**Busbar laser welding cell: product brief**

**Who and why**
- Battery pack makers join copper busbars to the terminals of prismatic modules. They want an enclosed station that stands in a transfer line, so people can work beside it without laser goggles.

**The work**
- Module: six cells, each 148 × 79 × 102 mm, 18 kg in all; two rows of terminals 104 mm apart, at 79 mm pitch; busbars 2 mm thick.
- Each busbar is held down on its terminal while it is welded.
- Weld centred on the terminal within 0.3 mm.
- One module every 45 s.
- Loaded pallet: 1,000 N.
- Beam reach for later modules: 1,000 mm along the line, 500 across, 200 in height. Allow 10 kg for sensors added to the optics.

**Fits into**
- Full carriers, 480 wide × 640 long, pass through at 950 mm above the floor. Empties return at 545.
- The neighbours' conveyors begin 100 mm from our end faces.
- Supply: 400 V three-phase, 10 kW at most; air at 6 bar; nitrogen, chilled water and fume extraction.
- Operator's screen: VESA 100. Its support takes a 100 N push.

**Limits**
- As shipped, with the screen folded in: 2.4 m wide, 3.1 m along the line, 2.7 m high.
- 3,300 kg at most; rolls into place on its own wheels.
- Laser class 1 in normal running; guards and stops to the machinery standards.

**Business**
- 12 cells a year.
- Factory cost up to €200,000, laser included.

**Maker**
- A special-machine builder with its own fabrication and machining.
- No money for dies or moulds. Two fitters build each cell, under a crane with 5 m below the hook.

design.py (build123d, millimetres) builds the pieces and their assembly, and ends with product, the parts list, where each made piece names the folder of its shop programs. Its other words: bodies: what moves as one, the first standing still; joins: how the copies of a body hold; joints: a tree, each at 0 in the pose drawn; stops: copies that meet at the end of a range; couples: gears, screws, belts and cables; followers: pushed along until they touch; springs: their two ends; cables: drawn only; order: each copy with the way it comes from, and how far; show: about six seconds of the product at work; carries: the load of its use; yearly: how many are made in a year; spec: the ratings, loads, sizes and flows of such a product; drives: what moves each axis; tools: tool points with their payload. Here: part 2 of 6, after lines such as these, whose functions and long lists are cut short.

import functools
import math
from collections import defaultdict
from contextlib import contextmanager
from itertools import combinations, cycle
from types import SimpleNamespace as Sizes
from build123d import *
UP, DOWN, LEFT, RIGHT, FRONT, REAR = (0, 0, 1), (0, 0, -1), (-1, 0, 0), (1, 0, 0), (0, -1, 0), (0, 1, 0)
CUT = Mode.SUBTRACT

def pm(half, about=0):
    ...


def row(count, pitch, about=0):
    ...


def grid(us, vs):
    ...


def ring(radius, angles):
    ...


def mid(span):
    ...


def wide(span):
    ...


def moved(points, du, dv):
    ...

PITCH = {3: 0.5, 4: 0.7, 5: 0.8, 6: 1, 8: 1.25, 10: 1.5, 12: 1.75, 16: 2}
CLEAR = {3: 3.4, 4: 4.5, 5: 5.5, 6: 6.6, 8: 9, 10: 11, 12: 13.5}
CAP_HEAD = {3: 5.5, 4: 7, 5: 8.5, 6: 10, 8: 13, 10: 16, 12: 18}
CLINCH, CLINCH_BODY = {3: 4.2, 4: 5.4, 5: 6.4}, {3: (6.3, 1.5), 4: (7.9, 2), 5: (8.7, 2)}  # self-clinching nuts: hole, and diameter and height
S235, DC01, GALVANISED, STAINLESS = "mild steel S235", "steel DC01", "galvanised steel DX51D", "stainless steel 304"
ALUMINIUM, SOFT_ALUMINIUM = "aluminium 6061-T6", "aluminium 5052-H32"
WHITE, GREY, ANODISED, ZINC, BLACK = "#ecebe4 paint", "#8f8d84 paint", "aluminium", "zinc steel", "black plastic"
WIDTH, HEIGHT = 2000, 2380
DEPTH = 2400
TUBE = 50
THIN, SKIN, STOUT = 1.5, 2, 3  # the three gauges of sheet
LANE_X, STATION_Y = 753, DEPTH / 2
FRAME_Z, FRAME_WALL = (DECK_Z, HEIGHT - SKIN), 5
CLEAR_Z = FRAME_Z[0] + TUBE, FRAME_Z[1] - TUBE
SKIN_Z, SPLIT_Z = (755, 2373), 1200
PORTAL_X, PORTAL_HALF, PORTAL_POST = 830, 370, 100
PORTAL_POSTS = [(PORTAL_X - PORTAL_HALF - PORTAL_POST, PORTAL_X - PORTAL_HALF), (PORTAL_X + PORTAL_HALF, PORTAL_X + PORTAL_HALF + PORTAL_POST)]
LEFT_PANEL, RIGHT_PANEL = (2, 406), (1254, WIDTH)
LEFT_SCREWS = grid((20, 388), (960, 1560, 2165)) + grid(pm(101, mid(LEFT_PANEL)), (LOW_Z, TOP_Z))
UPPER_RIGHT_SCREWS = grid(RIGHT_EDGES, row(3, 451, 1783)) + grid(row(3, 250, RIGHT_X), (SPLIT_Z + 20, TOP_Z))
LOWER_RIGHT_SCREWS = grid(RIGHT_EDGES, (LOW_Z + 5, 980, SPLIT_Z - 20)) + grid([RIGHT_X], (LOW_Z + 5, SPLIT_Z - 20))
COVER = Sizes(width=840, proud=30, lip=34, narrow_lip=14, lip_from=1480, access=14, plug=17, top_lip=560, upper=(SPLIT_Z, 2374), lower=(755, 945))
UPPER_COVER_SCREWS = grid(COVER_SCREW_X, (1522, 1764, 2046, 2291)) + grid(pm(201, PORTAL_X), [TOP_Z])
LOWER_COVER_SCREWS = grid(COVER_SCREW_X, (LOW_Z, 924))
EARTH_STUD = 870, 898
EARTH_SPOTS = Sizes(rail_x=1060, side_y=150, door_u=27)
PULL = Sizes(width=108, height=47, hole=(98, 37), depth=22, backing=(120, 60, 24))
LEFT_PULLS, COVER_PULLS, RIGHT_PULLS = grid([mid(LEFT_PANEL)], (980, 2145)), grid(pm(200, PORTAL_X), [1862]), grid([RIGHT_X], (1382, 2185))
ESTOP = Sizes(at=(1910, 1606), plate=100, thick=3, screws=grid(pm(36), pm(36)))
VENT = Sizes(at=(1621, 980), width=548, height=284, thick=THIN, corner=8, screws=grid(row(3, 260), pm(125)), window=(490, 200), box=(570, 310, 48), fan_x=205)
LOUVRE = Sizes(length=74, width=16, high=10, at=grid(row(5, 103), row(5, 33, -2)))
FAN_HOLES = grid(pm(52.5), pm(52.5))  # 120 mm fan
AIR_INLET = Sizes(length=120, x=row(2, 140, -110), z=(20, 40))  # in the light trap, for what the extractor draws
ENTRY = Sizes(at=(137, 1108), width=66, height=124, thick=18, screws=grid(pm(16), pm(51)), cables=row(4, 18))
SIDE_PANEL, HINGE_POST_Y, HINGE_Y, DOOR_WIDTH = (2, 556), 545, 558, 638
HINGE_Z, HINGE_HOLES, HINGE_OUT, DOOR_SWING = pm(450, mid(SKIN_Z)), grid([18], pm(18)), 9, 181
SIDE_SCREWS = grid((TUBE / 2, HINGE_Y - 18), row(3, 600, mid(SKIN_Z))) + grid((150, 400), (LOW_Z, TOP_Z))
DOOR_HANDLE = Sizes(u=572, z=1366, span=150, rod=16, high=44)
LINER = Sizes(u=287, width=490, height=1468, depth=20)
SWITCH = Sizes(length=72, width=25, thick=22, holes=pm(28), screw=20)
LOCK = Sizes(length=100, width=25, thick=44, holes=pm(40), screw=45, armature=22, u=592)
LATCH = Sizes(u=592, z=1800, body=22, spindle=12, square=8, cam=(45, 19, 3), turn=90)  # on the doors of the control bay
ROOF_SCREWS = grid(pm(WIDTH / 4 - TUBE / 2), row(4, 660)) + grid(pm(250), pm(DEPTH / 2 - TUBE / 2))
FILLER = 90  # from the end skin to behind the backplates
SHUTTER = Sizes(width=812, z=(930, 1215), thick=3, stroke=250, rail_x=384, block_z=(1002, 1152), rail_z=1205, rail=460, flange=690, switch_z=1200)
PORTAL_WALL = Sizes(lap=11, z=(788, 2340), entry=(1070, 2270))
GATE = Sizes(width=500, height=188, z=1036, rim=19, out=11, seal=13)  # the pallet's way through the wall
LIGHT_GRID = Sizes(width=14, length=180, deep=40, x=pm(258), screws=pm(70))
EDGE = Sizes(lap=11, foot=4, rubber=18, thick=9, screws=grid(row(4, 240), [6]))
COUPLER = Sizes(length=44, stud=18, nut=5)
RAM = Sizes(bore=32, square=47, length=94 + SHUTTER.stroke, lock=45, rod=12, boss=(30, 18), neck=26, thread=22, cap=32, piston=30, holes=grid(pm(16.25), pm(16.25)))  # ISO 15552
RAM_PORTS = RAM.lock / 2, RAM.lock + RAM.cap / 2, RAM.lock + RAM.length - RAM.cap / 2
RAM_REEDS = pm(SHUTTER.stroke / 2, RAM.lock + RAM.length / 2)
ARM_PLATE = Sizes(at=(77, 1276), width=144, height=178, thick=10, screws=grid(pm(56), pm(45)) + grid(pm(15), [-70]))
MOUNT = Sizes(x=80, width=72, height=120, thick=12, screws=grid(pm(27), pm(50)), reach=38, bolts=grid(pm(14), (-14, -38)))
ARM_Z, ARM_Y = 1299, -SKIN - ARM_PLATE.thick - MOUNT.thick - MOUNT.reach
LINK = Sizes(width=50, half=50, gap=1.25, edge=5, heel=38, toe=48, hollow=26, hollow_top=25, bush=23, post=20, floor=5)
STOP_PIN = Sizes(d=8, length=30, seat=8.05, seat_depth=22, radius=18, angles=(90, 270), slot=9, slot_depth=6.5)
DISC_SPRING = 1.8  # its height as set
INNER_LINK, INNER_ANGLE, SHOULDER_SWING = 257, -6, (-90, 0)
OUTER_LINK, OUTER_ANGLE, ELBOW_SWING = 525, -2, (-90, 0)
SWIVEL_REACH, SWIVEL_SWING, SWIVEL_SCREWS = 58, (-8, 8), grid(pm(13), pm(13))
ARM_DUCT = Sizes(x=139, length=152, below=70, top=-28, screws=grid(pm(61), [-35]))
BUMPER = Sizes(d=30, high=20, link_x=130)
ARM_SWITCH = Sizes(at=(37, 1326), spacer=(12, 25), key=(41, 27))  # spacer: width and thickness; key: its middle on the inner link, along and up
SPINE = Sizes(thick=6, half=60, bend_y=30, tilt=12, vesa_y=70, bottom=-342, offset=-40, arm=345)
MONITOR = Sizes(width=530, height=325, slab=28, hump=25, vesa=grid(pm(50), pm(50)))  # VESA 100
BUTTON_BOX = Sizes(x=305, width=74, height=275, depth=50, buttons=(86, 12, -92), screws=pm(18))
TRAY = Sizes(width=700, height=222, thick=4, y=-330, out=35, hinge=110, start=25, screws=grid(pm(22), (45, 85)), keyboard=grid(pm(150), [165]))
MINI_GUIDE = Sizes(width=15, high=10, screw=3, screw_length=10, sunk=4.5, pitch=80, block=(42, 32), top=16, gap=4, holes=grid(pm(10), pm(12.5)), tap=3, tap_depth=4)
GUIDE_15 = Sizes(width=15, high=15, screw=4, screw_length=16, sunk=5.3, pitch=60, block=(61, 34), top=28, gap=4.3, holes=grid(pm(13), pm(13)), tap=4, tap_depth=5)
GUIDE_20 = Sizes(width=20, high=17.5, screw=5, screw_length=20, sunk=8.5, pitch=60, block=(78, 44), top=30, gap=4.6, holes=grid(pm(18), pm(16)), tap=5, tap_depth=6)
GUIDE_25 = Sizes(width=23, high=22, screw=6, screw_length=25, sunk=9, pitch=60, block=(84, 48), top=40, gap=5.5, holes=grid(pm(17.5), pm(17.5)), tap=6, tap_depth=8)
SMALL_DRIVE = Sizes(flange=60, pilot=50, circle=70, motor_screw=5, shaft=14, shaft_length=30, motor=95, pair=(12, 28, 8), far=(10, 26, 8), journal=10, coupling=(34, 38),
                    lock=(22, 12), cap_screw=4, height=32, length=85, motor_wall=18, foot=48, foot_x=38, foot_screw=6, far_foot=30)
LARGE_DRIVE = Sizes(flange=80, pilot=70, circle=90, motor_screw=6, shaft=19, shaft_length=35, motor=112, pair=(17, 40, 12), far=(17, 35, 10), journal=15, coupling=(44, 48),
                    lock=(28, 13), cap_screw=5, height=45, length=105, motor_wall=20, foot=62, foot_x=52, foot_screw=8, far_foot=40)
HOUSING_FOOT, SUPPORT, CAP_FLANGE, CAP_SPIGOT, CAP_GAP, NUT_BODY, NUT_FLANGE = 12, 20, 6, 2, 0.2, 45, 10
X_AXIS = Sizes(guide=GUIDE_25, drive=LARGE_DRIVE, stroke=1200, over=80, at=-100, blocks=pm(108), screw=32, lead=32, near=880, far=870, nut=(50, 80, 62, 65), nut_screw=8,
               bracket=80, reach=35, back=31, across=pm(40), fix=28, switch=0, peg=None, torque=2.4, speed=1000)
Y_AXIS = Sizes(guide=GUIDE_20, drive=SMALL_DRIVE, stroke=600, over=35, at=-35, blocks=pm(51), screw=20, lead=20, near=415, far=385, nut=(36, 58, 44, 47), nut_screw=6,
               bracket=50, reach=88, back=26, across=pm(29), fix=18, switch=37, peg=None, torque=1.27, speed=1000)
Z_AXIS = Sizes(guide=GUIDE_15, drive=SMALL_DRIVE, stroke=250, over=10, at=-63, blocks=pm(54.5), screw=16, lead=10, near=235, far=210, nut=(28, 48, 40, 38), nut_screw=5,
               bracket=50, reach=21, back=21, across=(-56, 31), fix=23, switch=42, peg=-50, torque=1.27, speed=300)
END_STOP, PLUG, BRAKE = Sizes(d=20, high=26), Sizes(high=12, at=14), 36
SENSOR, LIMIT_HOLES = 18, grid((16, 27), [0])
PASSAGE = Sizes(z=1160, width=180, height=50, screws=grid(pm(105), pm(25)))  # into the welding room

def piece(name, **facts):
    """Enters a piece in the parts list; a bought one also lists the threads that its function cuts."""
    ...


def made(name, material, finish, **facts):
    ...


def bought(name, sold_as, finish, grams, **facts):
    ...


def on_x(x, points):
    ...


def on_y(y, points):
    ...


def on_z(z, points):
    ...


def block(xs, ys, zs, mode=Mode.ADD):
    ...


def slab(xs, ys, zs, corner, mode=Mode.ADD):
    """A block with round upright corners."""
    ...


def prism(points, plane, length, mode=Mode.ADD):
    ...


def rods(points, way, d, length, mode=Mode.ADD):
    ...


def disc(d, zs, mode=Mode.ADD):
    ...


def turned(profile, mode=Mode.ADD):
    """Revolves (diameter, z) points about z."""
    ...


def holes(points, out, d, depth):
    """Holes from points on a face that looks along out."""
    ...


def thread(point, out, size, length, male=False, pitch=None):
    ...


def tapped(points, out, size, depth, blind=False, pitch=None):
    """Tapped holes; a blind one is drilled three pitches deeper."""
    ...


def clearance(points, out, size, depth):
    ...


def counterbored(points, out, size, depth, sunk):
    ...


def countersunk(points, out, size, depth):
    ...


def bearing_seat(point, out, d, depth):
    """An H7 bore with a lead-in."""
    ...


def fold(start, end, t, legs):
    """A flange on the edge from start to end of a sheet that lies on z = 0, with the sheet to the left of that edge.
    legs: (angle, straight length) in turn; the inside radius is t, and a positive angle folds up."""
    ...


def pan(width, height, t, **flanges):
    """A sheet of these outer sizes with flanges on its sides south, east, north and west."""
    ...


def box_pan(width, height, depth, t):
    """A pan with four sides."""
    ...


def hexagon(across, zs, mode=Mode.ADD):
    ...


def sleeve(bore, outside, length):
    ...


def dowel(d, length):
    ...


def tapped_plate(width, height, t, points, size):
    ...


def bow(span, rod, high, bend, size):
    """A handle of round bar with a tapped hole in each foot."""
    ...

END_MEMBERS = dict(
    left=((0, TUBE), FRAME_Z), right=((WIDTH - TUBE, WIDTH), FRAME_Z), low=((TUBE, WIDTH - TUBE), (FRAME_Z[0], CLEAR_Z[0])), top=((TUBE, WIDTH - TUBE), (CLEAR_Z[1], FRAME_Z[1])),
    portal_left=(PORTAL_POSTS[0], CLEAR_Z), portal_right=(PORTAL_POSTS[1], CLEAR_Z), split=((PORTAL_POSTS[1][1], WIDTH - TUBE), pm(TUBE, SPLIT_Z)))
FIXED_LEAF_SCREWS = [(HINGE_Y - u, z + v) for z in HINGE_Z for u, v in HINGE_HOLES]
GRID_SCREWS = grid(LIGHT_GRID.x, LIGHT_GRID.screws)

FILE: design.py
@made("Portal wall", DC01, WHITE)
def make_portal_wall():  # shuts the portal behind the shutter's gear, but for the gate
    t = STOUT
    with BuildPart() as sheet:
        block(pm(PORTAL_HALF + PORTAL_WALL.lap, PORTAL_X), PORTAL_WALL.z, (0, t))
        block(pm(TUBE, WIDTH / 2), (CLEAR_Z[1], FRAME_Z[1]), (0, t), CUT)  # the roof beam
        slab(pm(GATE.width / 2, LANE_X), pm(GATE.height / 2, GATE.z), (0, t), 4, CUT)
        clearance(on_z(t, moved(GRID_SCREWS, LANE_X, GATE.z)), UP, 4, t)
        holes(on_z(t, moved(grid(LIGHT_GRID.x, [0]), LANE_X, GATE.z)), UP, 7, t)
        slab(pm(PASSAGE.width / 2, PORTAL_WALL.entry[0]), pm(PASSAGE.height / 2, PORTAL_WALL.entry[1]), (0, t), 8, CUT)
        tapped(on_z(t, moved(PASSAGE.screws, *PORTAL_WALL.entry)), UP, 4, t)
    return sheet.part


@made("Gate box", DC01, WHITE)
def make_gate_box():  # carries the gate out to the shutter; its corners are welded shut
    with BuildPart() as box:
        box_pan(GATE.width + 2 * GATE.rim, GATE.height + 2 * GATE.rim, TUBE + GATE.out, SKIN)
        slab(pm(GATE.width / 2), pm(GATE.height / 2), (0, SKIN), 4, CUT)
    return box.part


@bought("Gate seal", "self-adhesive light seal 13 x 5, dense black aramid pile", "black fabric", 45, material="felt")
def make_gate_seal():  # the shut shutter lies on it all round; drawn at its pressed height
    u, v, zs = GATE.width / 2 + 1, GATE.height / 2 + 1, (0, SHUTTER_OUT - GATE.out)
    with BuildPart() as seal:
        block(pm(u + GATE.seal), pm(v + GATE.seal), zs)
        block(pm(u), pm(v), zs, CUT)
    return seal.part


@bought("Light grid", "light grid bar 180, sender or receiver, 24 V 2 W", "#2b2d30 paint", 140, material="aluminium")
def make_light_grid():  # the shutter stays open while anything is in the gate
    with BuildPart() as bar:
        slab(pm(LIGHT_GRID.width / 2), pm(LIGHT_GRID.length / 2), (0, LIGHT_GRID.deep), 2)
        tapped(on_z(0, grid([0], LIGHT_GRID.screws)), DOWN, 4, 10)
    return bar.part


@made("Partition filler", DC01, WHITE)
def make_partition_filler():  # closes the partition up to an end skin; x = 0 lies on that skin
    with BuildPart() as sheet:
        block((0, FILLER), CLEAR_Z, (0, STOUT))
        block((0, TUBE), END_MEMBERS["split"][1], (0, STOUT), CUT)
        block((0, VENT.box[2] + 0.5), pm(VENT.box[1] / 2 + 0.5, VENT.at[1]), (0, STOUT), CUT)
    return sheet.part


BACKER_X, BACKER = (TUBE, PORTAL_POSTS[0][0]), 12


@made("Arm backer", S235, WHITE)
def make_arm_backer():
    spots = [(x - mid(BACKER_X), z - ARM_PLATE.at[1]) for x, z in moved(ARM_PLATE.screws, *ARM_PLATE.at) if x > TUBE]
    return tapped_plate(wide(BACKER_X), ARM_PLATE.height, BACKER, spots, 6)


def pull_holes(points):
    for u, v in points:
        slab(pm(PULL.hole[0] / 2, u), pm(PULL.hole[1] / 2, v), (0, SKIN), 3, CUT)


def panel(us, zs, fixings, pulls=(), bores=(), windows=()):
    """A flat panel about its middle; bores are (diameter, places), windows (width, height, place)."""
    own = lambda points: moved(points, -mid(us), -mid(zs))
    with BuildPart() as sheet:
        slab(pm(wide(us) / 2), pm(wide(zs) / 2), (0, SKIN), 1.5)
        clearance(on_z(SKIN, own(fixings)), UP, 5, SKIN)
        pull_holes(own(pulls))
        for d, points in bores:
            holes(on_z(SKIN, own(points)), UP, d, SKIN)
        for width, height, at in windows:
            (u, v), = own([at])
            slab(pm(width / 2, u), pm(height / 2, v), (0, SKIN), 6, CUT)
    return sheet.part


UPPER_RIGHT_Z, LOWER_RIGHT_Z = (SPLIT_Z + 1.5, SKIN_Z[1]), (SKIN_Z[0], SPLIT_Z - 1.5)


@made("Console panel", DC01, WHITE)
def make_console_panel():
    bores = [(CLEAR[6], moved(ARM_PLATE.screws, *ARM_PLATE.at)), (CLINCH[4], moved(ENTRY.screws, *ENTRY.at))]
    return panel(LEFT_PANEL, SKIN_Z, LEFT_SCREWS, LEFT_PULLS, bores, [(36, 80, ENTRY.at)])


@made("Rear left panel", DC01, WHITE)
def make_rear_left_panel():
    return panel(LEFT_PANEL, SKIN_Z, LEFT_SCREWS, LEFT_PULLS)


@made("Upper right panel", DC01, WHITE)
def make_upper_right_panel():
    return panel(RIGHT_PANEL, UPPER_RIGHT_Z, UPPER_RIGHT_SCREWS, RIGHT_PULLS, [(44, [ESTOP.at]), (CLINCH[4], moved(ESTOP.screws, *ESTOP.at))])


@made("Lower right panel", DC01, WHITE)
def make_lower_right_panel():
    return panel(RIGHT_PANEL, LOWER_RIGHT_Z, LOWER_RIGHT_SCREWS, bores=[(CLINCH[5], moved(VENT.screws, *VENT.at))], windows=[(*VENT.window, VENT.at)])


@made("Side panel", DC01, WHITE)
def make_side_panel():
    return panel(SIDE_PANEL, SKIN_Z, SIDE_SCREWS + FIXED_LEAF_SCREWS)


@made("Roof sheet", DC01, WHITE)
def make_roof_sheet():
    return panel(pm(WIDTH / 4 - 0.5), pm(DEPTH / 2 + SKIN), ROOF_SCREWS)


def cover_fixings(points, zs):
    """The screws sit in the return lips and are reached through holes in the face."""
    own = moved(points, -PORTAL_X, -mid(zs))
    holes(on_z(SKIN, own), UP, COVER.access, SKIN)
    clearance(on_z(COVER.proud, own), UP, 5, SKIN)


LIPPED = [(90, COVER.proud - 4 * SKIN), (90, COVER.lip - 2 * SKIN)]


@made("Centre cover", DC01, WHITE)
def make_centre_cover():
    half, high, lips = COVER.width / 2, wide(COVER.upper) / 2, (COVER.proud - SKIN, COVER.proud)
    with BuildPart() as cover:
        pan(COVER.width, 2 * high, SKIN, east=LIPPED, north=LIPPED, west=LIPPED)
        for s in (-1, 1):
            block((s * (half - COVER.lip), s * (half - COVER.narrow_lip)), (-high, COVER.lip_from - mid(COVER.upper)), lips, CUT)  # room for the shutter's guides
            block((s * COVER.top_lip / 2, s * (half + 1)), (high - COVER.lip - 6, high + 1), (COVER.proud - 2 * SKIN, COVER.proud), CUT)
        cover_fixings(UPPER_COVER_SCREWS, COVER.upper)
        pull_holes(moved(COVER_PULLS, -PORTAL_X, -mid(COVER.upper)))
    return cover.part


@made("Apron", DC01, WHITE)
def make_apron():
    with BuildPart() as apron:
        pan(COVER.width, wide(COVER.lower), SKIN, east=LIPPED, west=LIPPED)
        cover_fixings(LOWER_COVER_SCREWS, COVER.lower)
        clearance([(PORTAL_X - EARTH_STUD[0], EARTH_STUD[1] - mid(COVER.lower), SKIN)], UP, 5, SKIN)
    return apron.part


@bought("Pull", "snap-in recessed pull 108 x 47", BLACK, 30, material="PA6")
def make_pull():
    u, v = PULL.hole[0] / 2 - 0.1, PULL.hole[1] / 2 - 0.1
    with BuildPart() as pull:
        slab(pm(PULL.width / 2), pm(PULL.height / 2), (0, 3), 6)
        chamfer(pull.edges().group_by(Axis.Z)[-1], 1.5)
        slab(pm(u), pm(v), (-PULL.depth, 0), 3)
        slab(pm(u - 1.6), pm(v - 1.6), (2 - PULL.depth, 3), 2, CUT)
        for s in (-1, 1):
            prism([(s * (v - 0.5), -SKIN), (s * (v + 0.6), -SKIN), (s * (v - 0.5), -SKIN - 7)], Plane.YZ.offset(-15), 30)
    return pull.part


@made("Pull backing", DC01, WHITE)
def make_pull_backing():  # keeps the beam off a pull; its corners are welded shut
    with BuildPart() as cup:
        box_pan(*PULL.backing, THIN)
    return cup.part


@bought("Hole plug", "snap-in hole plug 14, head 17", "#a9a9a2 plastic", 1, material="PA6")
def make_hole_plug():
    d, head = COVER.access, COVER.plug
    with BuildPart() as plug:
        turned([(0, 0), (d - 2.5, 0), (d - 2.5, -4.5), (d - 0.6, -4.5), (d + 0.8, -SKIN), (d - 0.1, -SKIN), (d - 0.1, 0), (head, 0), (head, 0.6), (head - 5, 1.5), (0, 1.5)])
    return plug.part


@made("Stop plate", DC01, WHITE)
def make_stop_plate():
    with BuildPart() as plate:
        slab(pm(ESTOP.plate / 2), pm(ESTOP.plate / 2), (0, ESTOP.thick), 3)
        holes([(0, 0, ESTOP.thick)], UP, 22.3, ESTOP.thick)  # IEC 60947-5-1, 22 mm
        clearance(on_z(ESTOP.thick, ESTOP.screws), UP, 4, ESTOP.thick)
    return plate.part


STOP_NAME = "emergency stop button 22 mm, two normally closed contacts, 24 V 2 A"


@bought("Stop switch", STOP_NAME, "#e8c412 plastic", 45, material="PA6")
def make_stop_switch():
    with BuildPart() as switch:
        turned([(0, -36), (20, -36), (20, -16), (22, -16), (22, 0), (60, 0), (60, 1.5), (37, 1.5), (35, 24), (18, 24), (18, 14), (0, 14)])
        thread((0, 0, 0), UP, 22, 16, male=True, pitch=1)
    return switch.part


@bought("Stop mushroom", STOP_NAME, "#cf2a27 plastic", 12, material="PA6")
def make_stop_mushroom():
    with BuildPart() as head:
        turned([(0, 18), (17.9, 18), (17.9, 29), (36, 29), (40, 32), (40, 42), (0, 42)])
        disc(40, (42, 47))
        fillet(head.edges().group_by(Axis.Z)[-1], 4.5)
    return head.part


@bought("Switch nut", "ring nut M22 x 1", BLACK, 4, material="PA6")
def make_switch_nut():
    thread((0, 0, 5), UP, 22, 5, pitch=1)
    return sleeve(22, 29, 5)


@made("Louvre plate", DC01, WHITE)
def make_louvre_plate():
    u, v, t = LOUVRE.length / 2, LOUVRE.width / 2, VENT.thick
    with BuildPart() as hood:
        prism([(-v, 0), (v, 0), (-v, LOUVRE.high)], Plane.YZ.offset(-u), 2 * u)
        prism([(-u, 0), (u, 0), (u - LOUVRE.high, LOUVRE.high), (LOUVRE.high - u, LOUVRE.high)], Plane.XZ.offset(-v), 2 * v, Mode.INTERSECT)
    with BuildPart() as plate:
        slab(pm(VENT.width / 2), pm(VENT.height / 2), (0, t), VENT.corner)
        for z, mode in ((t, Mode.ADD), (0, CUT)):
            with Locations(*on_z(z, LOUVRE.at)):
                add(hood.part, mode=mode)
        clearance(on_z(t, VENT.screws), UP, 5, t)
    return plate.part


@made("Light trap", DC01, WHITE)
def make_light_trap():  # the welding room draws its air through slots that face the rails, so no light leaves in a straight line
    with BuildPart() as trap:
        box_pan(*VENT.box, SKIN)
        for x, y in grid(AIR_INLET.x, pm(VENT.box[1] / 2)):
            block(pm(AIR_INLET.length / 2, x), pm(SKIN, y), AIR_INLET.z, CUT)
        holes([(VENT.fan_x, 0, SKIN)], UP, 114, SKIN)
        holes(on_z(SKIN, moved(FAN_HOLES, VENT.fan_x, 0)), UP, CLINCH[4], SKIN)
    return trap.part


@bought("Fan", "filter fan 120 x 38 with finger guard, 24 V 6 W", BLACK, 260, material="PBT-GF30")
def make_fan():
    with BuildPart() as fan:
        slab(pm(60), pm(60), (0, 38), 6)
        disc(114, (0, 38), CUT)
        disc(48, (2, 36))
        with Locations((0, 0, 19)), PolarLocations(39, 7), Locations(Rot(X=40)):
            Box(33, 30, 1.5)
        for xs, ys in ((pm(58), pm(3)), (pm(3), pm(58))):
            block(xs, ys, (33, 37))
        clearance(on_z(38, FAN_HOLES), UP, 4, 38)
    return fan.part


@bought("Cable entry", "split cable entry frame with four grommets", BLACK, 90, material="PA6")
def make_cable_entry():
    with BuildPart() as entry:
        slab(pm(ENTRY.width / 2), pm(ENTRY.height / 2), (0, ENTRY.thick), 3)
        slab(pm(20), pm(38), (ENTRY.thick - 3, ENTRY.thick), 3, CUT)
        holes(on_z(ENTRY.thick, grid([0], ENTRY.cables)), UP, 9, ENTRY.thick)
        counterbored(on_z(ENTRY.thick, ENTRY.screws), UP, 4, ENTRY.thick, 2)
    return entry.part


DOOR_U = 2, 2 + DOOR_WIDTH  # from the hinge pin
DOOR_HANDLE_SCREWS = grid([DOOR_HANDLE.u], pm(DOOR_HANDLE.span / 2, DOOR_HANDLE.z))


def door_skin(*bores):
    leaves = [(u, z + v) for z in HINGE_Z for u, v in HINGE_HOLES]
    lock = moved(grid([LOCK.u], LOCK.holes), 0, mid(SKIN_Z))
    return panel(DOOR_U, SKIN_Z, [(EARTH_SPOTS.door_u, mid(SKIN_Z))], bores=[(CLINCH[5], leaves), (CLEAR[6], DOOR_HANDLE_SCREWS), (CLEAR[4], lock), *bores])


@made("Door skin", DC01, WHITE)
def make_door_skin():
    return door_skin()


@made("Bay door skin", DC01, WHITE)
def make_bay_door_skin():
    return door_skin((LATCH.body + 0.3, [(LATCH.u, LATCH.z)]))


LATCH_NAME, LATCH_GRIP = "quarter-turn latch 22 for a double-bit key, grip 52", SKIN + TUBE


@bought("Latch housing", LATCH_NAME, "chrome", 30, material="zinc")
def make_latch_housing():
    with BuildPart() as housing:
        turned([(LATCH.spindle + 0.1, -18), (LATCH.body, -18), (LATCH.body, 0), (28, 0), (26, 4), (LATCH.spindle + 4.1, 4), (LATCH.spindle + 4.1, -8), (LATCH.spindle + 0.1, -8)])
        thread((0, 0, 0), UP, LATCH.body, 18, male=True, pitch=1)
    return housing.part


@bought("Latch spindle", LATCH_NAME, "chrome", 45, material="zinc")
def make_latch_spindle():
    end = -LATCH_GRIP - LATCH.cam[2] + 0.2
    with BuildPart() as spindle:
        turned([(0, -LATCH_GRIP), (LATCH.spindle, -LATCH_GRIP), (LATCH.spindle, -8), (LATCH.spindle + 4, -8), (LATCH.spindle + 4, -4), (5, -4), (5, 3), (0, 3)])
        block(pm(6), pm(1), (-4, 2))
        block(pm(LATCH.square / 2), pm(LATCH.square / 2), (end, -LATCH_GRIP))
        tapped([(0, 0, end)], DOWN, 6, 12)
    return spindle.part


@bought("Latch cam", "flat cam 45 with square hole 8", ZINC, 22, material="steel")
def make_latch_cam():
    reach, width, t = LATCH.cam
    with BuildPart() as cam:
        tongue(width, reach, (-t, 0))
        block(pm(LATCH.square / 2 + 0.02), pm(LATCH.square / 2 + 0.02), (-t, 0), CUT)
    return cam.part


@made("Door liner", DC01, WHITE)
def make_door_liner():  # a second wall against the beam
    with BuildPart() as liner:
        box_pan(LINER.width, LINER.height, LINER.depth, THIN)
        holes([(0, 50 - LINER.height / 2, THIN)], UP, 7, THIN)  # vent
    return liner.part


@bought("Door handle", "bow handle 16 x 150, M6", BLACK, 90, material="PA6-GF30")
def make_door_handle():
    return bow(DOOR_HANDLE.span, DOOR_HANDLE.rod, DOOR_HANDLE.high, 22, 6)


HINGE_NAME = "door hinge 60 x 56"


def hinge_leaf(s):
    """A leaf on the side s of the pin, which runs along y."""
    face = SKIN - HINGE_OUT
    block((s * 6.5, s * 28), pm(30), (face, face + 5))
    countersunk([(s * u, v, face + 5) for u, v in HINGE_HOLES], UP, 5, 5)


@bought("Fixed hinge leaf", HINGE_NAME, ZINC, 60, material="zinc")
def make_fixed_hinge_leaf():
    with BuildPart() as leaf:
        hinge_leaf(-1)
        for y in (-30, 12.1):
            rods([(0, y, 0)], REAR, 12, 17.9)
            block((-7, 0), (y, y + 17.9), (-6, -2))
        rods([(0, -30, 0)], REAR, 6, 60)
    return leaf.part


@bought("Moving hinge leaf", HINGE_NAME, ZINC, 50, material="zinc")
def make_moving_hinge_leaf():
    with BuildPart() as leaf:
        hinge_leaf(1)
        rods([(0, -12, 0)], REAR, 12, 24)
        block((0, 7), pm(12), (-6, -2))
        holes([(0, 12, 0)], REAR, 6.1, 24)
    return leaf.part


def switch_block(size):
    with BuildPart() as switch:
        slab(pm(size.width / 2), pm(size.length / 2), (0, size.thick), 3)
        counterbored(on_z(size.thick, grid([0], size.holes)), UP, 4, size.thick, 8)
    return switch.part


def key_block(size, width, thick):
    """What a switch reads; it is screwed on from behind."""
    with BuildPart() as key:
        slab(pm(width / 2), pm(size.length / 2), (0, thick), 3)
        tapped(on_z(0, grid([0], size.holes)), DOWN, 4, 12)
    return key.part


@bought("Guard lock", "magnetic guard lock with coded safety switch, two channels, 24 V 6 W, 500 N locked, 80 N latched", "#e8c412 plastic", 450, material="PBT-GF30")
def make_guard_lock():
    return switch_block(LOCK)


@bought("Lock armature", "coded armature plate for a guard lock", ZINC, 300, material="steel")
def make_lock_armature():
    return key_block(LOCK, LOCK.thick, LOCK.armature)


@bought("Safety switch", "coded safety switch, two channels, 24 V", "#e8c412 plastic", 70, material="PBT-GF30")
def make_safety_switch():
    return switch_block(SWITCH)


@bought("Switch key", "coded actuator for a safety switch", "#e8c412 plastic", 50, material="PBT-GF30")
def make_switch_key():
    return key_block(SWITCH, SWITCH.width, SWITCH.thick)


@bought("Arm key", "coded actuator for a safety switch, screwed on from the front", "#e8c412 plastic", 50, material="PBT-GF30")
def make_arm_key():
    return switch_block(SWITCH)


# ---------------------------------------------------------------- shutters

SHUTTER_OUT, SHUTTER_KEY_X = MINI_GUIDE.top, (SHUTTER.flange - SWITCH.length) / 2
SHUTTER_SCREWS = [(x + u, z + v) for x, z in grid(pm(SHUTTER.rail_x), SHUTTER.block_z) for v, u in grid(pm(10), pm(12.5))]


@made("Shutter", STAINLESS, "stainless steel")
def make_shutter():
    """z = 0 is its outer face and y = 0 the top of its flange."""
    t, reach = SHUTTER.thick, SHUTTER_OUT + SHUTTER.thick + TUBE / 2
    with BuildPart() as shutter:
        block(pm(SHUTTER.width / 2), (-wide(SHUTTER.z), -2 * t - 2), (0, t))
        block(pm(SHUTTER.flange / 2), (-2 * t - 2, -2 * t), (0, t))
        fold((SHUTTER.flange / 2, -2 * t), (-SHUTTER.flange / 2, -2 * t), t, [(90, reach + 20 - 2 * t)])
        clearance(on_z(t, moved(SHUTTER_SCREWS, 0, -SHUTTER.z[1])), UP, 3, t)
        tapped(on_z(t, moved(EDGE.screws, 0, -wide(SHUTTER.z))), UP, 3, t)
        holes([(0, 0, reach)], REAR, 10.5, t)
        clearance([(x + dx, 0, reach) for x in pm(SHUTTER_KEY_X) for dx in SWITCH.holes], REAR, 4, t)
    return shutter.part


EDGE_NAME = "safety edge 812 on an aluminium holder, two channels, 24 V"


@bought("Edge holder", EDGE_NAME, ANODISED, 130, material="aluminium")
def make_edge_holder():  # y = 0 is the shutter's lower edge and z = 0 its inner face
    t = SHUTTER.thick
    with BuildPart() as holder:
        block(pm(SHUTTER.width / 2), (-EDGE.foot, 0), (0, EDGE.thick))
        block(pm(SHUTTER.width / 2), (0, EDGE.lap), (t, 2 * t))
        clearance(on_z(2 * t, EDGE.screws), UP, 3, t)
    return holder.part


@bought("Safety edge", EDGE_NAME, "black rubber", 110, material="rubber EPDM")
def make_safety_edge():  # a touch opens the shutter again
    with BuildPart() as edge:
        block(pm(SHUTTER.width / 2), (-EDGE.foot - EDGE.rubber, -EDGE.foot), (0, EDGE.thick))
        fillet(edge.edges().filter_by(Axis.X).group_by(Axis.Y)[0], 4)
    return edge.part


RAM_NAME = "air cylinder ISO 15552, 32 x 250, 6 bar, with spring-applied rod lock (600 N) and two reed switches"


@bought("Shutter cylinder", RAM_NAME, ANODISED, 1400, material="aluminium")
def make_shutter_cylinder():
    half, top = RAM.square / 2, RAM.lock + RAM.length
    with BuildPart() as barrel:
        slab(pm(half - 1.5), pm(half - 1.5), (0, top), 7)
        for zs in ((0, RAM.lock + RAM.cap), (top - RAM.cap, top)):
            slab(pm(half), pm(half), zs, 3)
        disc(RAM.boss[0], (-RAM.boss[1], 0))
        disc(RAM.bore, (RAM.lock + RAM.cap, top - RAM.cap), CUT)
        disc(RAM.rod + 0.1, (-RAM.boss[1], RAM.lock + RAM.cap), CUT)
        rods(on_x(-half, grid([0], RAM_PORTS)), LEFT, 12, 16)
        for z in RAM_REEDS:
            block((-half - 3, 1.5 - half), pm(3), pm(11, z))
        tapped(on_z(0, RAM.holes), DOWN, 6, 16)
    return barrel.part


@bought("Shutter piston", RAM_NAME, "chrome", 400, material="steel")
def make_shutter_piston():
    neck, low = -RAM.neck - SHUTTER.stroke, RAM.lock + RAM.cap
    with BuildPart() as piston:
        turned([(0, neck - RAM.thread), (10, neck - RAM.thread), (10, neck), (RAM.rod, neck), (RAM.rod, low), (RAM.bore - 0.1, low), (RAM.bore - 0.1, low + RAM.piston), (0, low + RAM.piston)])
        thread((0, 0, neck), UP, 10, RAM.thread, male=True, pitch=1.25)
    return piston.part


@bought("Rod coupler", "self-aligning rod coupler M10 x 1.25", ZINC, 150, material="steel")
def make_rod_coupler():  # it floats by 1 and sets the shutter's height; drawn as one piece
    with BuildPart() as coupler:
        turned([(0, -COUPLER.stud), (10, -COUPLER.stud), (10, 0), (22, 0), (22, 8), (28, 8), (28, 28), (19, 30), (19, COUPLER.length), (0, COUPLER.length)])
        thread((0, 0, 0), UP, 10, COUPLER.stud, male=True, pitch=1.25)
        tapped([(0, 0, COUPLER.length)], UP, 10, 20, pitch=1.25)
    return coupler.part


def rod_nut(height):
    with BuildPart() as nut:
        hexagon(17, (0, height))
        tapped([(0, 0, height)], UP, 10, height, pitch=1.25)
    return nut.part


@bought("Rod nut", "self-locking nut M10 x 1.25", ZINC, 12, material="steel")
def make_rod_nut():
    return rod_nut(10)


@bought("Rod lock nut", "thin nut M10 x 1.25", ZINC, 6, material="steel")
def make_rod_lock_nut():
    return rod_nut(COUPLER.nut)


# ---------------------------------------------------------------- console

@made("Arm plate", S235, "#6b6453 paint")
def make_arm_plate():
    t = ARM_PLATE.thick
    with BuildPart() as plate:
        slab(pm(ARM_PLATE.width / 2), pm(ARM_PLATE.height / 2), (0, t), 6)
        countersunk(on_z(t, ARM_PLATE.screws), UP, 6, t)
        tapped(on_z(t, moved(MOUNT.screws, MOUNT.x - ARM_PLATE.at[0], 0)), UP, 6, t)
        tapped(on_z(t, moved(grid([0], SWITCH.holes), ARM_SWITCH.at[0] - ARM_PLATE.at[0], ARM_SWITCH.at[1] - ARM_PLATE.at[1])), UP, 4, t)
    return plate.part


@made("Switch spacer", ALUMINIUM, ANODISED)
def make_switch_spacer():  # brings the arm's safety switch out to its key
    width, t = ARM_SWITCH.spacer
    with BuildPart() as spacer:
        block(pm(width / 2), pm(SWITCH.length / 2), (0, t))
        clearance(on_z(t, grid([0], SWITCH.holes)), UP, 4, t)
    return spacer.part


KNUCKLE_BOLTS = moved(MOUNT.bolts, 0, ARM_Z - LINK.gap - ARM_PLATE.at[1])


@made("Mount plate", ALUMINIUM, ANODISED)
def make_mount_plate():
    with BuildPart() as plate:
        slab(pm(MOUNT.width / 2), pm(MOUNT.height / 2), (0, MOUNT.thick), 6)
        clearance(on_z(MOUNT.thick, MOUNT.screws), UP, 6, MOUNT.thick)
        countersunk(on_z(0, KNUCKLE_BOLTS), DOWN, 8, MOUNT.thick)
    return plate.part


def pivot_seat(x, top):
    """The lower half of a pivot: the seats of the post and of the two stop pins."""
    height = LINK.half - LINK.gap
    clearance([(x, 0, top)], UP, 12, height)
    holes([(x, 0, top)], UP, LINK.post, height - LINK.floor)
    holes(on_z(top, moved(ring(STOP_PIN.radius, STOP_PIN.angles), x, 0)), UP, STOP_PIN.seat, STOP_PIN.seat_depth)


def pivot_eye(turned_by, swing):
    """The upper half: the bush's seat and the slots whose ends stop the pins; turned_by is this half's angle to the lower one."""
    disc(LINK.bush, (LINK.gap, LINK.half - LINK.floor), CUT)
    clearance([(0, 0, LINK.half)], UP, 12, LINK.floor)
    play = math.degrees((STOP_PIN.slot - STOP_PIN.d) / 2 / STOP_PIN.radius)
    with BuildSketch(Plane.XY.offset(LINK.gap)) as slots:
        for angle in STOP_PIN.angles:
            SlotArc(CenterArc((0, 0), STOP_PIN.radius, angle - turned_by - swing[1] + play, wide(swing) - 2 * play, mode=Mode.PRIVATE), STOP_PIN.slot)
    extrude(slots.sketch, STOP_PIN.slot_depth, dir=UP, mode=CUT)


def tongue(width, length, zs):
    """A block that is round about the origin and square at x = length."""
    with BuildSketch(Plane.XY.offset(zs[0])) as outline:
        Circle(width / 2)
        Rectangle(length, width, align=(Align.MIN, Align.CENTER))
    extrude(outline.sketch, wide(zs))


@made("Wall knuckle", ALUMINIUM, ANODISED)
def make_wall_knuckle():
    """Its x points to the wall."""
    with BuildPart() as knuckle:
        tongue(LINK.width, MOUNT.reach, (LINK.gap - LINK.half, 0))
        pivot_seat(0, 0)
        tapped(on_x(MOUNT.reach, MOUNT.bolts), RIGHT, 8, 16, blind=True)
        tapped([(20, LINK.width / 2, -26)], REAR, 6, 10, blind=True)
    return knuckle.part


def link(length, turned_by, swing, more):
    half = LINK.width / 2
    with BuildPart() as arm:
        with BuildSketch(Plane.XY.offset(-LINK.half)):
            with Locations((length / 2, 0)):
                SlotCenterToCenter(length, LINK.width)
        extrude(amount=2 * LINK.half)
        block((-half, LINK.heel), pm(half), (-LINK.half, LINK.gap), CUT)
        block((length - LINK.toe, length + half), pm(half), (-LINK.gap, LINK.half), CUT)
        fillet(arm.edges().group_by(Axis.Z)[-1], LINK.edge)
        slab((LINK.heel + 16, length - LINK.toe - 12), pm(LINK.hollow / 2), (-LINK.half, LINK.hollow_top), 11, CUT)
        pivot_eye(turned_by, swing)
        pivot_seat(length, -LINK.gap)
        tapped([(length, -half, -29)], FRONT, 5, half - 8)
        more(half)
    return arm.part

@made("Inner link", ALUMINIUM, ANODISED)
def make_inner_link():
    def fixings(half):
        for out in (FRONT, REAR):
            tapped(on_y(out[1] * half, moved(ARM_DUCT.screws, ARM_DUCT.x, 0)), out, 4, half - LINK.hollow / 2)
        tapped([(BUMPER.link_x, -half, 0)], FRONT, 6, half - LINK.hollow / 2)
        tapped(on_y(-half, [(ARM_SWITCH.key[0] + u, ARM_SWITCH.key[1]) for u in SWITCH.holes]), FRONT, 4, 8, blind=True)
    return link(INNER_LINK, INNER_ANGLE - 90, SHOULDER_SWING, fixings)


@made("Outer link", ALUMINIUM, ANODISED)
def make_outer_link():
    return link(OUTER_LINK, OUTER_ANGLE - INNER_ANGLE, ELBOW_SWING, lambda half: holes([(166, -half, -24)], FRONT, 4.5, half - LINK.hollow / 2))


@made("Swivel block", ALUMINIUM, ANODISED)
def make_swivel_block():  # its x points to the operator
    with BuildPart() as swivel:
        tongue(LINK.width, SWIVEL_REACH, (LINK.gap, LINK.half))
        pivot_eye(-90 - OUTER_ANGLE, SWIVEL_SWING)
        tapped(on_x(SWIVEL_REACH, moved(SWIVEL_SCREWS, 0, 26)), RIGHT, 6, 14, blind=True)
    return swivel.part


SEAT_DEPTH, POST_THREAD = LINK.half - LINK.gap - LINK.floor, 15
PIVOT_BUSH = [(LINK.post, 0), (LINK.bush - 0.05, 0), (LINK.bush - 0.05, SEAT_DEPTH - 1), (LINK.bush - 0.8, SEAT_DEPTH), (LINK.post, SEAT_DEPTH)]  # bore H7
POST_LENGTH, POST_BORE = 2 * (LINK.half - LINK.floor) - 1, 12.6
PIVOT_POST = [(LINK.post - 1.2, POST_LENGTH), (LINK.post - 0.06, POST_LENGTH - 1), (LINK.post - 0.06, 1), (LINK.post - 1.2, 0)]


@made("Pivot post", "alloy steel 42CrMo4", "steel", threads=[{"male": False, "d": 12, "pitch": PITCH[12], "from": [0, 0, 0], "to": [0, 0, POST_THREAD]}])
def make_pivot_post():  # carries the arm's moment, 200 N m; the bolt through it only sets the friction
    with BuildPart() as post:
        turned([(0, 0), (0, POST_LENGTH), *PIVOT_POST])
        tapped([(0, 0, 0)], DOWN, 12, POST_THREAD)
        disc(POST_BORE, (POST_THREAD, POST_LENGTH), CUT)
    return post.part


@made("Pivot bush", "phosphor bronze", "bronze")
def make_pivot_bush():
    with BuildPart() as bush:
        turned(PIVOT_BUSH)
    return bush.part


@bought("Friction washer", "nylon thrust washer 20.5 x 27 x 2.5", "white plastic", 1, material="PA6")
def make_friction_washer():
    return sleeve(20.5, 27, 2 * LINK.gap)


@bought("Pivot washer", "disc spring washer DIN 2093 34 x 12.3 x 1.5, 3.3 kN", ZINC, 9, material="spring steel")
def make_pivot_washer():  # 2.7 high when free; drawn flat at its set height
    return sleeve(12.3, 34, DISC_SPRING)


@bought("Stop pin", "hardened dowel pin ISO 8734 8 x 30", "steel", 12, material="steel")
def make_stop_pin():
    return dowel(STOP_PIN.d, STOP_PIN.length)


@bought("Bumper", "rubber bumper 30 x 20 with stud M6", "#5a2a1c rubber", 25, material="rubber")
def make_bumper():
    with BuildPart() as bumper:
        turned([(0, -8), (6, -8), (6, 0), (BUMPER.d, 0), (BUMPER.d - 2, BUMPER.high - 2), (BUMPER.d - 6, BUMPER.high), (9, BUMPER.high), (9, BUMPER.high - 6), (0, BUMPER.high - 6)])
        thread((0, 0, 0), UP, 6, 8, male=True)
    return bumper.part


@made("Arm duct", STAINLESS, "#77736a paint")
def make_arm_duct():
    t, height = THIN, ARM_DUCT.below + ARM_DUCT.top
    with BuildPart() as duct:
        pan(ARM_DUCT.length, LINK.width + 2 * t, t, south=[(90, height - 2 * t)], north=[(90, height - 2 * t)])
        clearance(on_y(LINK.width / 2 + t, moved(ARM_DUCT.screws, 0, ARM_DUCT.below)), REAR, 4, LINK.width + 2 * t)
    return duct.part


# The face of the spine that carries the monitor, at the middle of the VESA holes
TILTED = Pos(0, SPINE.bend_y, 2 * SPINE.thick) * Rot(X=SPINE.tilt) * Pos(0, SPINE.vesa_y, -SPINE.thick)
BOX_SCREWS, TRAY_HINGE_SCREWS = grid([BUTTON_BOX.x], BUTTON_BOX.screws), grid(pm(35), [12])


@made("Console spine", S235, GREY)
def make_console_spine():
    t, half, low = SPINE.thick, SPINE.half, TRAY.hinge / 2
    left, right = pm(low, SPINE.offset)
    with BuildPart() as spine:
        prism([(left, SPINE.bottom), (right, SPINE.bottom), (right, -160), (half, -60), (half, SPINE.bend_y), (-half, SPINE.bend_y), (-half, -60), (left, -160)], Plane.XY, t)
        fold((half, SPINE.bend_y), (-half, SPINE.bend_y), t, [(SPINE.tilt, SPINE.vesa_y + 65)])
        with Locations(TILTED):
            block((half, SPINE.arm), pm(30), (-t, 0))
            clearance(on_z(0, MONITOR.vesa + BOX_SCREWS), UP, 4, t)
        clearance(on_z(t, SWIVEL_SCREWS), UP, 6, t)
        clearance(on_z(t, moved(TRAY_HINGE_SCREWS, SPINE.offset, TRAY.y)), UP, 5, t)
    return spine.part


MONITOR_NAME = "touch monitor 23.8 inch, 24 V 30 W, VESA 100"
MONITOR_FRONT, BEZEL = MONITOR.hump + MONITOR.slab, 13
SCREEN = MONITOR.width / 2 - BEZEL - 1.5, MONITOR.height / 2 - BEZEL - 1.5


@bought("Monitor", MONITOR_NAME, BLACK, 4200, material="ABS")
def make_monitor():
    u, v = MONITOR.width / 2, MONITOR.height / 2
    with BuildPart() as monitor:
        slab(pm(u), pm(v), (MONITOR.hump, MONITOR_FRONT), 5)
        slab(pm(150), (-60, 95), (0, MONITOR.hump), 15)
        block(pm(u - BEZEL), pm(v - BEZEL), (MONITOR_FRONT - 4, MONITOR_FRONT), CUT)
        tapped(on_z(0, MONITOR.vesa), DOWN, 4, 10)
    return monitor.part


@bought("Screen", MONITOR_NAME, "#14181f plastic", 700, material="glass")
def make_screen():
    with BuildPart() as screen:
        block(pm(SCREEN[0]), pm(SCREEN[1]), (MONITOR_FRONT - 3, MONITOR_FRONT - 1))
    return screen.part


@bought("Screen gasket", MONITOR_NAME, "#141414 rubber", 15, material="rubber")
def make_screen_gasket():
    with BuildPart() as gasket:
        block(pm(SCREEN[0]), pm(SCREEN[1]), (MONITOR_FRONT - 4, MONITOR_FRONT - 3))
        block(pm(SCREEN[0] - 8), pm(SCREEN[1] - 8), (MONITOR_FRONT - 4, MONITOR_FRONT - 3), CUT)
    return gasket.part


BOX_NAME, BOX_Y = "push button box with three 22 mm holes and a cable grommet", (MONITOR.height - BUTTON_BOX.height) / 2


@bought("Button box", BOX_NAME, "stainless steel", 600)
def make_button_box():
    u, v = BUTTON_BOX.width / 2, BUTTON_BOX.height / 2
    with BuildPart() as case:
        slab(pm(u), pm(v), (0, BUTTON_BOX.depth), 4)
        slab(pm(u - 2), pm(v - 2), (6, BUTTON_BOX.depth), 2, CUT)
        tapped(on_z(0, grid([0], [y - BOX_Y for y in BUTTON_BOX.screws])), DOWN, 4, 6)
        holes([(0, BUTTON_BOX.buttons[1], 0)], DOWN, 9, 6)
    return case.part


@bought("Button box lid", BOX_NAME, "stainless steel", 250)
def make_button_box_lid():
    with BuildPart() as lid:
        slab(pm(BUTTON_BOX.width / 2), pm(BUTTON_BOX.height / 2), (0, 2), 4)
        holes(on_z(2, grid([0], BUTTON_BOX.buttons)), UP, 22.3, 2)
    return lid.part


def panel_switch(head):
    with BuildPart() as switch:
        turned([(0, -36), (20, -36), (20, -16), (22, -16), (22, 0), *head])
        thread((0, 0, 0), UP, 22, 16, male=True, pitch=1)
    return switch.part


@bought("Reset button", "push button 22 mm, 24 V 2 A", "#22307a plastic", 30, material="PA6")
def make_reset_button():
    return panel_switch([(30, 0), (30, 9), (24, 10), (24, 13), (0, 14)])


@bought("Key switch", "key switch 22 mm, arms the laser, 24 V 2 A", "#3a3a38 plastic", 50, material="PA6")
def make_key_switch():
    return panel_switch([(44, 0), (44, 1.5), (34, 1.5), (34, 24), (30, 28), (12, 28), (12, 25), (0, 25)])


TRAY_HINGE_NAME = "torque hinge 110, 5 N m, with stops at 0 and 90 degrees"
HINGE_BASE = SPINE.thick - TRAY.out, -13


@bought("Tray hinge base", TRAY_HINGE_NAME, GREY, 350, material="zinc")
def make_tray_hinge_base():
    half = TRAY.hinge / 2
    with BuildPart() as base:
        block(pm(half), (-12, 30), HINGE_BASE)
        for x in (-half, half - 17):
            block((x, x + 17), pm(12), (HINGE_BASE[1], 0))
            rods([(x, 0, 0)], RIGHT, 24, 17)
        rods([(-half, 0, 0)], RIGHT, 8, TRAY.hinge)
        tapped(on_z(HINGE_BASE[0], TRAY_HINGE_SCREWS), DOWN, 5, 10)
    return base.part


@bought("Tray hinge leaf", TRAY_HINGE_NAME, GREY, 300, material="zinc")
def make_tray_hinge_leaf():
    half = TRAY.hinge / 2 - 17.1
    with BuildPart() as leaf:
        rods([(-half, 0, 0)], RIGHT, 22, 2 * half)
        prism([(-half, -24), (half, -24), (half, 20), (half + 18, 100), (-half - 18, 100), (-half, 20)], Plane.XY.offset(12), 5)
        block(pm(half), (-6, 22), (0, 12))
        block(pm(half), (13, 22), (HINGE_BASE[1], 0))
        holes([(half, 0, 0)], RIGHT, 8.05, 2 * half)
        clearance(on_z(17, TRAY.screws), UP, 4, 5)
    return leaf.part


@made("Keyboard tray", SOFT_ALUMINIUM, "#d5d4cc paint")
def make_keyboard_tray():
    """y = 0 is the hinge line."""
    with BuildPart() as tray:
        slab(pm(TRAY.width / 2), (TRAY.start, TRAY.start + TRAY.height), (0, TRAY.thick), 16)
        slab((310, 334), (112, 228), (0, TRAY.thick), 10, CUT)
        slab((-272, -252), (110, 190), (0, TRAY.thick), 5, CUT)
        tapped(on_z(TRAY.thick, TRAY.screws), UP, 4, TRAY.thick)
        clearance(on_z(TRAY.thick, TRAY.keyboard), UP, 4, TRAY.thick)
    return tray.part


@bought("Keyboard", "USB keyboard 440 x 140, 5 V", BLACK, 650, material="ABS")
def make_keyboard():
    with BuildPart() as keyboard:
        slab(pm(220), pm(70), (-13, 0), 6)
        with Locations((0, 0, -15)), GridLocations(28, 24, 15, 5):
            Box(24, 20, 4)
        tapped(on_z(0, moved(TRAY.keyboard, 0, -TRAY.keyboard[0][1])), UP, 4, 10)
    return keyboard.part


# ---------------------------------------------------------------- guides and ball screw drives

def full_travel(axis):
    """From stop to stop."""
    return axis.stroke + 2 * axis.over


def rail_length(axis):
    return full_travel(axis) + wide(axis.blocks) + axis.guide.block[0]


def rail_holes(guide, length, about=0):
    return row(round(length / guide.pitch), guide.pitch, about)


def rail_section(guide, play=0):
    u, top, waist = guide.width / 2 + play, guide.high + play, 0.62 * guide.high
    half = [(u, 0), (u, waist - 2 + play), (u - 2, waist), (u, waist + 2 - play), (u, top)]
    return half + [(-y, z) for y, z in reversed(half)]


def rail(guide, length):
    with BuildPart() as bar:
        prism(rail_section(guide), Plane.YZ.offset(-length / 2), length)
        spots = on_z(guide.high, grid(rail_holes(guide, length), [0]))
        clearance(spots, UP, guide.screw, guide.high)
        holes(spots, UP, CAP_HEAD[guide.screw] + 0.8, guide.sunk)
    return bar.part


def runner(guide):
    length, width = guide.block
    with BuildPart() as carriage:
        block(pm(length / 2 - 7), pm(width / 2), (guide.gap, guide.top))
        block(pm(length / 2), pm(width / 2 - 0.5), (guide.gap, guide.top - 1))  # end caps with wipers
        prism(rail_section(guide, 0.04), Plane.YZ.offset(-length / 2), length, CUT)
        tapped(on_z(guide.top, guide.holes), UP, guide.tap, guide.tap_depth)
    return carriage.part


def block_holes(axis, rails):
    """The screws of the two guide blocks on each of these rails, as (along, across)."""
    return [p for s, v in grid(axis.blocks, rails) for p in moved(axis.guide.holes, s, v)]


def stop_spots(axis):
    """The nut bracket meets them."""
    return grid(pm((full_travel(axis) + axis.bracket + END_STOP.d) / 2), [axis.peg])


def switch_places(axis):
    """The nut bracket trips them at the ends of the stroke."""
    return pm((axis.stroke + axis.bracket + SENSOR) / 2)


def switch_spots(axis):
    return [(s + u, axis.switch) for s in switch_places(axis) for u, _ in LIMIT_HOLES]


def housing_holes(size):
    return grid((15, size.length - 15), pm(size.foot_x))


def support_holes(size):
    return grid([-SUPPORT / 2], pm(size.far_foot))


def drive_holes(axis):
    """Where housing and end support are screwed down, as (along, across) from mid travel."""
    return moved(housing_holes(axis.drive), axis.near, 0) + moved(support_holes(axis.drive), -axis.far, 0)


def cap_holes(size):
    return ring(size.pair[1] / 2 + 7, (45, 135, 225, 315))


def motor_holes(size):
    return ring(size.circle / 2, (45, 135, 225, 315))


def nut_holes(axis):
    return ring(axis.nut[3] / 2, (*row(3, 45), *row(3, 45, 180)))  # DIN 69051-5


def bracket_holes(axis):
    """In the face that meets the carriage, as (across, along)."""
    return grid(pm(axis.fix), (-17, -2))


def pair_end(size):
    return CAP_SPIGOT + 2 * size.pair[2]


def coupling_start(size):
    return pair_end(size) + size.lock[1] + 3


def drive_housing(size):
    """The screw comes in along x at x = 0; the motor sits on the far face."""
    h, length, on_axis = size.height, size.length, lambda x, points=((0, 0),): on_x(x, moved(points, 0, size.height))
    with BuildPart() as housing:
        block((0, length), pm(size.foot), (0, HOUSING_FOOT))
        block((0, length), pm(h), (0, 2 * h))
        slab((pair_end(size) + 6, length - size.motor_wall), pm(size.coupling[0] / 2 + 5), (h - size.coupling[0] / 2 - 4, 2 * h), 8.5, CUT)
        bearing_seat((0, 0, h), LEFT, size.pair[1], pair_end(size))
        holes(on_axis(0), LEFT, size.pair[1] - 4, pair_end(size) + 6)
        holes(on_axis(length), RIGHT, size.pilot, 4)
        holes(on_axis(length), RIGHT, size.coupling[0] + 3, size.motor_wall + 4)
        tapped(on_axis(0, cap_holes(size)), LEFT, size.cap_screw, 12, blind=True)
        tapped(on_axis(length, motor_holes(size)), RIGHT, size.motor_screw, 12, blind=True)
        clearance(on_z(HOUSING_FOOT, housing_holes(size)), UP, size.foot_screw, HOUSING_FOOT)
    return housing.part


def end_support(size):
    """The bearing's seat is 1 deeper than the bearing, which floats in it."""
    _, outside, width = size.far
    with BuildPart() as support:
        block((-SUPPORT, 0), pm(size.far_foot + 9), (0, HOUSING_FOOT))
        block((-SUPPORT, 0), pm(outside / 2 + 8), (0, size.height + outside / 2 + 5))
        bearing_seat((0, 0, size.height), RIGHT, outside, width + 1)
        holes([(0, 0, size.height)], RIGHT, outside - 3, SUPPORT)
        clearance(on_z(HOUSING_FOOT, support_holes(size)), UP, size.foot_screw, HOUSING_FOOT)
    return support.part


def cap_profile(size):
    """The flange stands clear of the housing, so that the spigot clamps the outer rings."""
    outside, bore = size.pair[1], size.pair[1] - 5
    return [(bore, -CAP_FLANGE), (outside + 24, -CAP_FLANGE), (outside + 24, -CAP_GAP), (outside - 0.1, -CAP_GAP), (outside - 0.1, CAP_SPIGOT - 0.4), (outside - 0.9, CAP_SPIGOT), (bore, CAP_SPIGOT)]


def bearing_cap(size):
    with BuildPart() as cap:
        turned(cap_profile(size))
        clearance(on_z(0, cap_holes(size)), UP, size.cap_screw, CAP_FLANGE)
    return cap.part


def bearing_ring(bearing, outer, rows=1):
    bore, outside, width = bearing
    parting = bore + 0.32 * (outside - bore)
    return sleeve(parting + 0.1, outside, rows * width) if outer else sleeve(bore, parting, rows * width)


def lock_nut(size):
    (bore, *_), (outside, length) = size.pair, size.lock
    with BuildPart() as nut:
        turned([(bore, 0), (bore + 4.5, 0), (bore + 4.5, 2), (outside, 2), (outside, length), (bore, length)])
        for s in (-1, 1):
            block(pm(outside / 2), (s * (outside / 2 - 1.5), s * outside), (6, length), CUT)
        thread((0, 0, length), UP, bore, length, pitch=1)
    return nut.part


def coupling(size):
    outside, length = size.coupling
    with BuildPart() as part:
        disc(outside, (0, length))
        for z in pm(3.5, length / 2):  # the two disc packs
            turned([(outside - 8, z - 1), (outside, z - 1), (outside, z + 1), (outside - 8, z + 1)], CUT)
        disc(size.journal, (0, length / 2), CUT)
        disc(size.shaft, (length / 2, length), CUT)
        for zs in ((0, length / 2 - 6), (length / 2 + 6, length)):  # clamp slits
            block(pm(0.6), (0, outside), zs, CUT)
    return part.part


def motor_case(size):
    half = size.flange / 2
    with BuildPart() as case:
        slab(pm(half), pm(half), (0, size.motor), 4)
        holes(on_z(size.motor, grid(pm(half), pm(half))), UP, 2 * (half * math.sqrt(2) - size.circle / 2) + CAP_HEAD[size.motor_screw] + 2, size.motor - 8)
        disc(size.pilot - 0.03, (-3, 0))
        disc(0.55 * size.flange + 1, (16, size.motor - 12), CUT)
        disc(size.shaft + 0.1, (-3, size.motor), CUT)
        block(pm(11), (half, half + PLUG.high), pm(11, size.motor - PLUG.at))  # power plug
        clearance(on_z(8, motor_holes(size)), UP, size.motor_screw, 8)
    return case.part


def motor_rotor(size):
    with BuildPart() as rotor:
        disc(size.shaft, (-size.shaft_length, size.motor - 1))
        disc(0.55 * size.flange, (20, size.motor - 16))
    return rotor.part


def encoder(size):
    with BuildPart() as cover:
        disc(size.flange - 2, (0, 26))
        block(pm(9), (0, size.flange / 2 + PLUG.high), pm(9, PLUG.at))  # signal plug
    return cover.part


def ball_screw(axis):
    """z = 0 is the face of the drive housing; the ball track isn't drawn."""
    size, far = axis.drive, -axis.near - axis.far
    bore, far_bore, lock, end = size.pair[0], size.far[0], pair_end(size) + size.lock[1] + 1, coupling_start(size) + size.coupling[1] / 2 - 3
    collar, far_collar = min(bore + 4.5, axis.screw - 1), far_bore + 4
    with BuildPart() as screw:
        turned([(0, far - size.far[2] - 3), (far_bore - 1, far - size.far[2] - 3), (far_bore, far - size.far[2] - 2), (far_bore, far), (far_collar, far), (far_collar, far + 4), (axis.screw, far + 4),
                (axis.screw, -14), (collar, -14), (collar, CAP_SPIGOT), (bore, CAP_SPIGOT), (bore, lock), (size.journal, lock), (size.journal, end - 0.5), (size.journal - 1, end), (0, end)])
        thread((0, 0, lock), UP, bore, size.lock[1] + 3, male=True, pitch=1)
    return screw.part


def ball_nut(axis):
    body, flange, flats, _ = axis.nut
    face = axis.bracket / 2
    with BuildPart() as nut:
        disc(flange, (face, face + NUT_FLANGE))
        block(pm(flange / 2), pm(flats / 2), (face, face + NUT_FLANGE), Mode.INTERSECT)
        disc(body - 0.04, (face - NUT_BODY, face))
        disc(axis.screw + 0.1, (-face, face + NUT_FLANGE), CUT)
        clearance(on_z(face + NUT_FLANGE, nut_holes(axis)), UP, axis.nut_screw, NUT_FLANGE)
    return nut.part


def nut_bracket(axis):
    face = axis.bracket / 2
    with BuildPart() as bracket:
        block(axis.across, (-axis.back, axis.reach), pm(face))
        bearing_seat((0, 0, face), UP, axis.nut[0], axis.bracket)
        tapped(on_z(face, nut_holes(axis)), UP, axis.nut_screw, 12, blind=True)
        tapped(on_y(axis.reach, bracket_holes(axis)), REAR, 6, 15, blind=True)
    return bracket.part


@bought("Shutter rail", "miniature linear guide MGN15", "steel", 490)
def make_shutter_rail():
    return rail(MINI_GUIDE, SHUTTER.rail)


@bought("Shutter block", "miniature linear guide MGN15", "steel", 59)
def make_shutter_block():
    return runner(MINI_GUIDE)


@bought("X rail", "linear guide HGH25", "steel", 5300)
def make_x_rail():
    return rail(GUIDE_25, rail_length(X_AXIS))


@bought("X block", "linear guide HGH25", "#3f6b4a paint", 510, material="steel")
def make_x_block():
    return runner(GUIDE_25)


@bought("X ball screw", "ball screw 32 x 32 with flanged nut", "chrome", 10100, material="steel")
def make_x_ball_screw():  # 1,875 rpm at full speed, three quarters of its critical speed with the nut at the far end
    return ball_screw(X_AXIS)


@bought("X ball nut", "ball screw 32 x 32 with flanged nut", "steel", 750)
def make_x_ball_nut():
    return ball_nut(X_AXIS)


@made("X nut bracket", ALUMINIUM, ANODISED)
def make_x_nut_bracket():
    return nut_bracket(X_AXIS)


@bought("Y rail", "linear guide HGH20", "steel", 1880)
def make_y_rail():
    return rail(GUIDE_20, rail_length(Y_AXIS))


@bought("Y block", "linear guide HGH20", "#3f6b4a paint", 300, material="steel")
def make_y_block():
    return runner(GUIDE_20)


@bought("Y ball screw", "ball screw 20 x 20 with flanged nut", "chrome", 2000, material="steel")
def make_y_ball_screw():
    return ball_screw(Y_AXIS)


@bought("Y ball nut", "ball screw 20 x 20 with flanged nut", "steel", 340)
def make_y_ball_nut():
    return ball_nut(Y_AXIS)


@made("Y nut bracket", ALUMINIUM, ANODISED)
def make_y_nut_bracket():
    return nut_bracket(Y_AXIS)


@bought("Z rail", "linear guide HGH15", "steel", 640)
def make_z_rail():
    return rail(GUIDE_15, rail_length(Z_AXIS))


@bought("Z block", "linear guide HGH15", "#3f6b4a paint", 180, material="steel")
def make_z_block():
    return runner(GUIDE_15)


@bought("Z ball screw", "ball screw 16 x 10 with flanged nut", "chrome", 700, material="steel")
def make_z_ball_screw():
    return ball_screw(Z_AXIS)


@bought("Z ball nut", "ball screw 16 x 10 with flanged nut", "steel", 170)
def make_z_ball_nut():
    return ball_nut(Z_AXIS)


@made("Z nut bracket", ALUMINIUM, ANODISED)
def make_z_nut_bracket():
    return nut_bracket(Z_AXIS)


@made("Large housing", ALUMINIUM, ANODISED)
def make_large_housing():
    return drive_housing(LARGE_DRIVE)


@made("Large end support", ALUMINIUM, ANODISED)
def make_large_end_support():
    return end_support(LARGE_DRIVE)


@made("Large bearing cap", ALUMINIUM, ANODISED)
def make_large_bearing_cap():
    return bearing_cap(LARGE_DRIVE)


@bought("Large pair outer ring", "angular contact ball bearing pair 7203 DF", "steel", 90)
def make_large_pair_outer_ring():
    return bearing_ring(LARGE_DRIVE.pair, True, 2)


@bought("Large pair inner ring", "angular contact ball bearing pair 7203 DF", "steel", 40)
def make_large_pair_inner_ring():
    return bearing_ring(LARGE_DRIVE.pair, False, 2)


@piece("Large end outer ring", bought="BEARING 6003")
def make_large_end_outer_ring():
    return bearing_ring(LARGE_DRIVE.far, True)


@piece("Large end inner ring", bought="BEARING 6003")
def make_large_end_inner_ring():
    return bearing_ring(LARGE_DRIVE.far, False)


@bought("Large lock nut", "self-locking bearing nut M17 x 1", "blackened steel", 35)
def make_large_lock_nut():
    return lock_nut(LARGE_DRIVE)


@bought("Large coupling", "clamp disc coupling 44, bores 15 and 19", ANODISED, 190)
def make_large_coupling():
    return coupling(LARGE_DRIVE)


@bought("Large motor", "AC servo motor 750 W 3000 rpm 200 V with absolute encoder", "#2b2d30 paint", 1750)
def make_large_motor():
    return motor_case(LARGE_DRIVE)


@bought("Large rotor", "AC servo motor 750 W 3000 rpm 200 V with absolute encoder", "steel", 600)
def make_large_rotor():
    return motor_rotor(LARGE_DRIVE)


@bought("Large encoder", "AC servo motor 750 W 3000 rpm 200 V with absolute encoder", "#b3261e plastic", 150)
def make_large_encoder():
    return encoder(LARGE_DRIVE)


@made("Small housing", ALUMINIUM, ANODISED)
def make_small_housing():
    return drive_housing(SMALL_DRIVE)


@made("Small end support", ALUMINIUM, ANODISED)
def make_small_end_support():
    return end_support(SMALL_DRIVE)


@made("Small bearing cap", ALUMINIUM, ANODISED)
def make_small_bearing_cap():
    return bearing_cap(SMALL_DRIVE)


@bought("Small pair outer ring", "angular contact ball bearing pair 7001 DF", "steel", 30)
def make_small_pair_outer_ring():
    return bearing_ring(SMALL_DRIVE.pair, True, 2)


@bought("Small pair inner ring", "angular contact ball bearing pair 7001 DF", "steel", 14)
def make_small_pair_inner_ring():
    return bearing_ring(SMALL_DRIVE.pair, False, 2)


@piece("Small end outer ring", bought="BEARING 6000")
def make_small_end_outer_ring():
    return bearing_ring(SMALL_DRIVE.far, True)
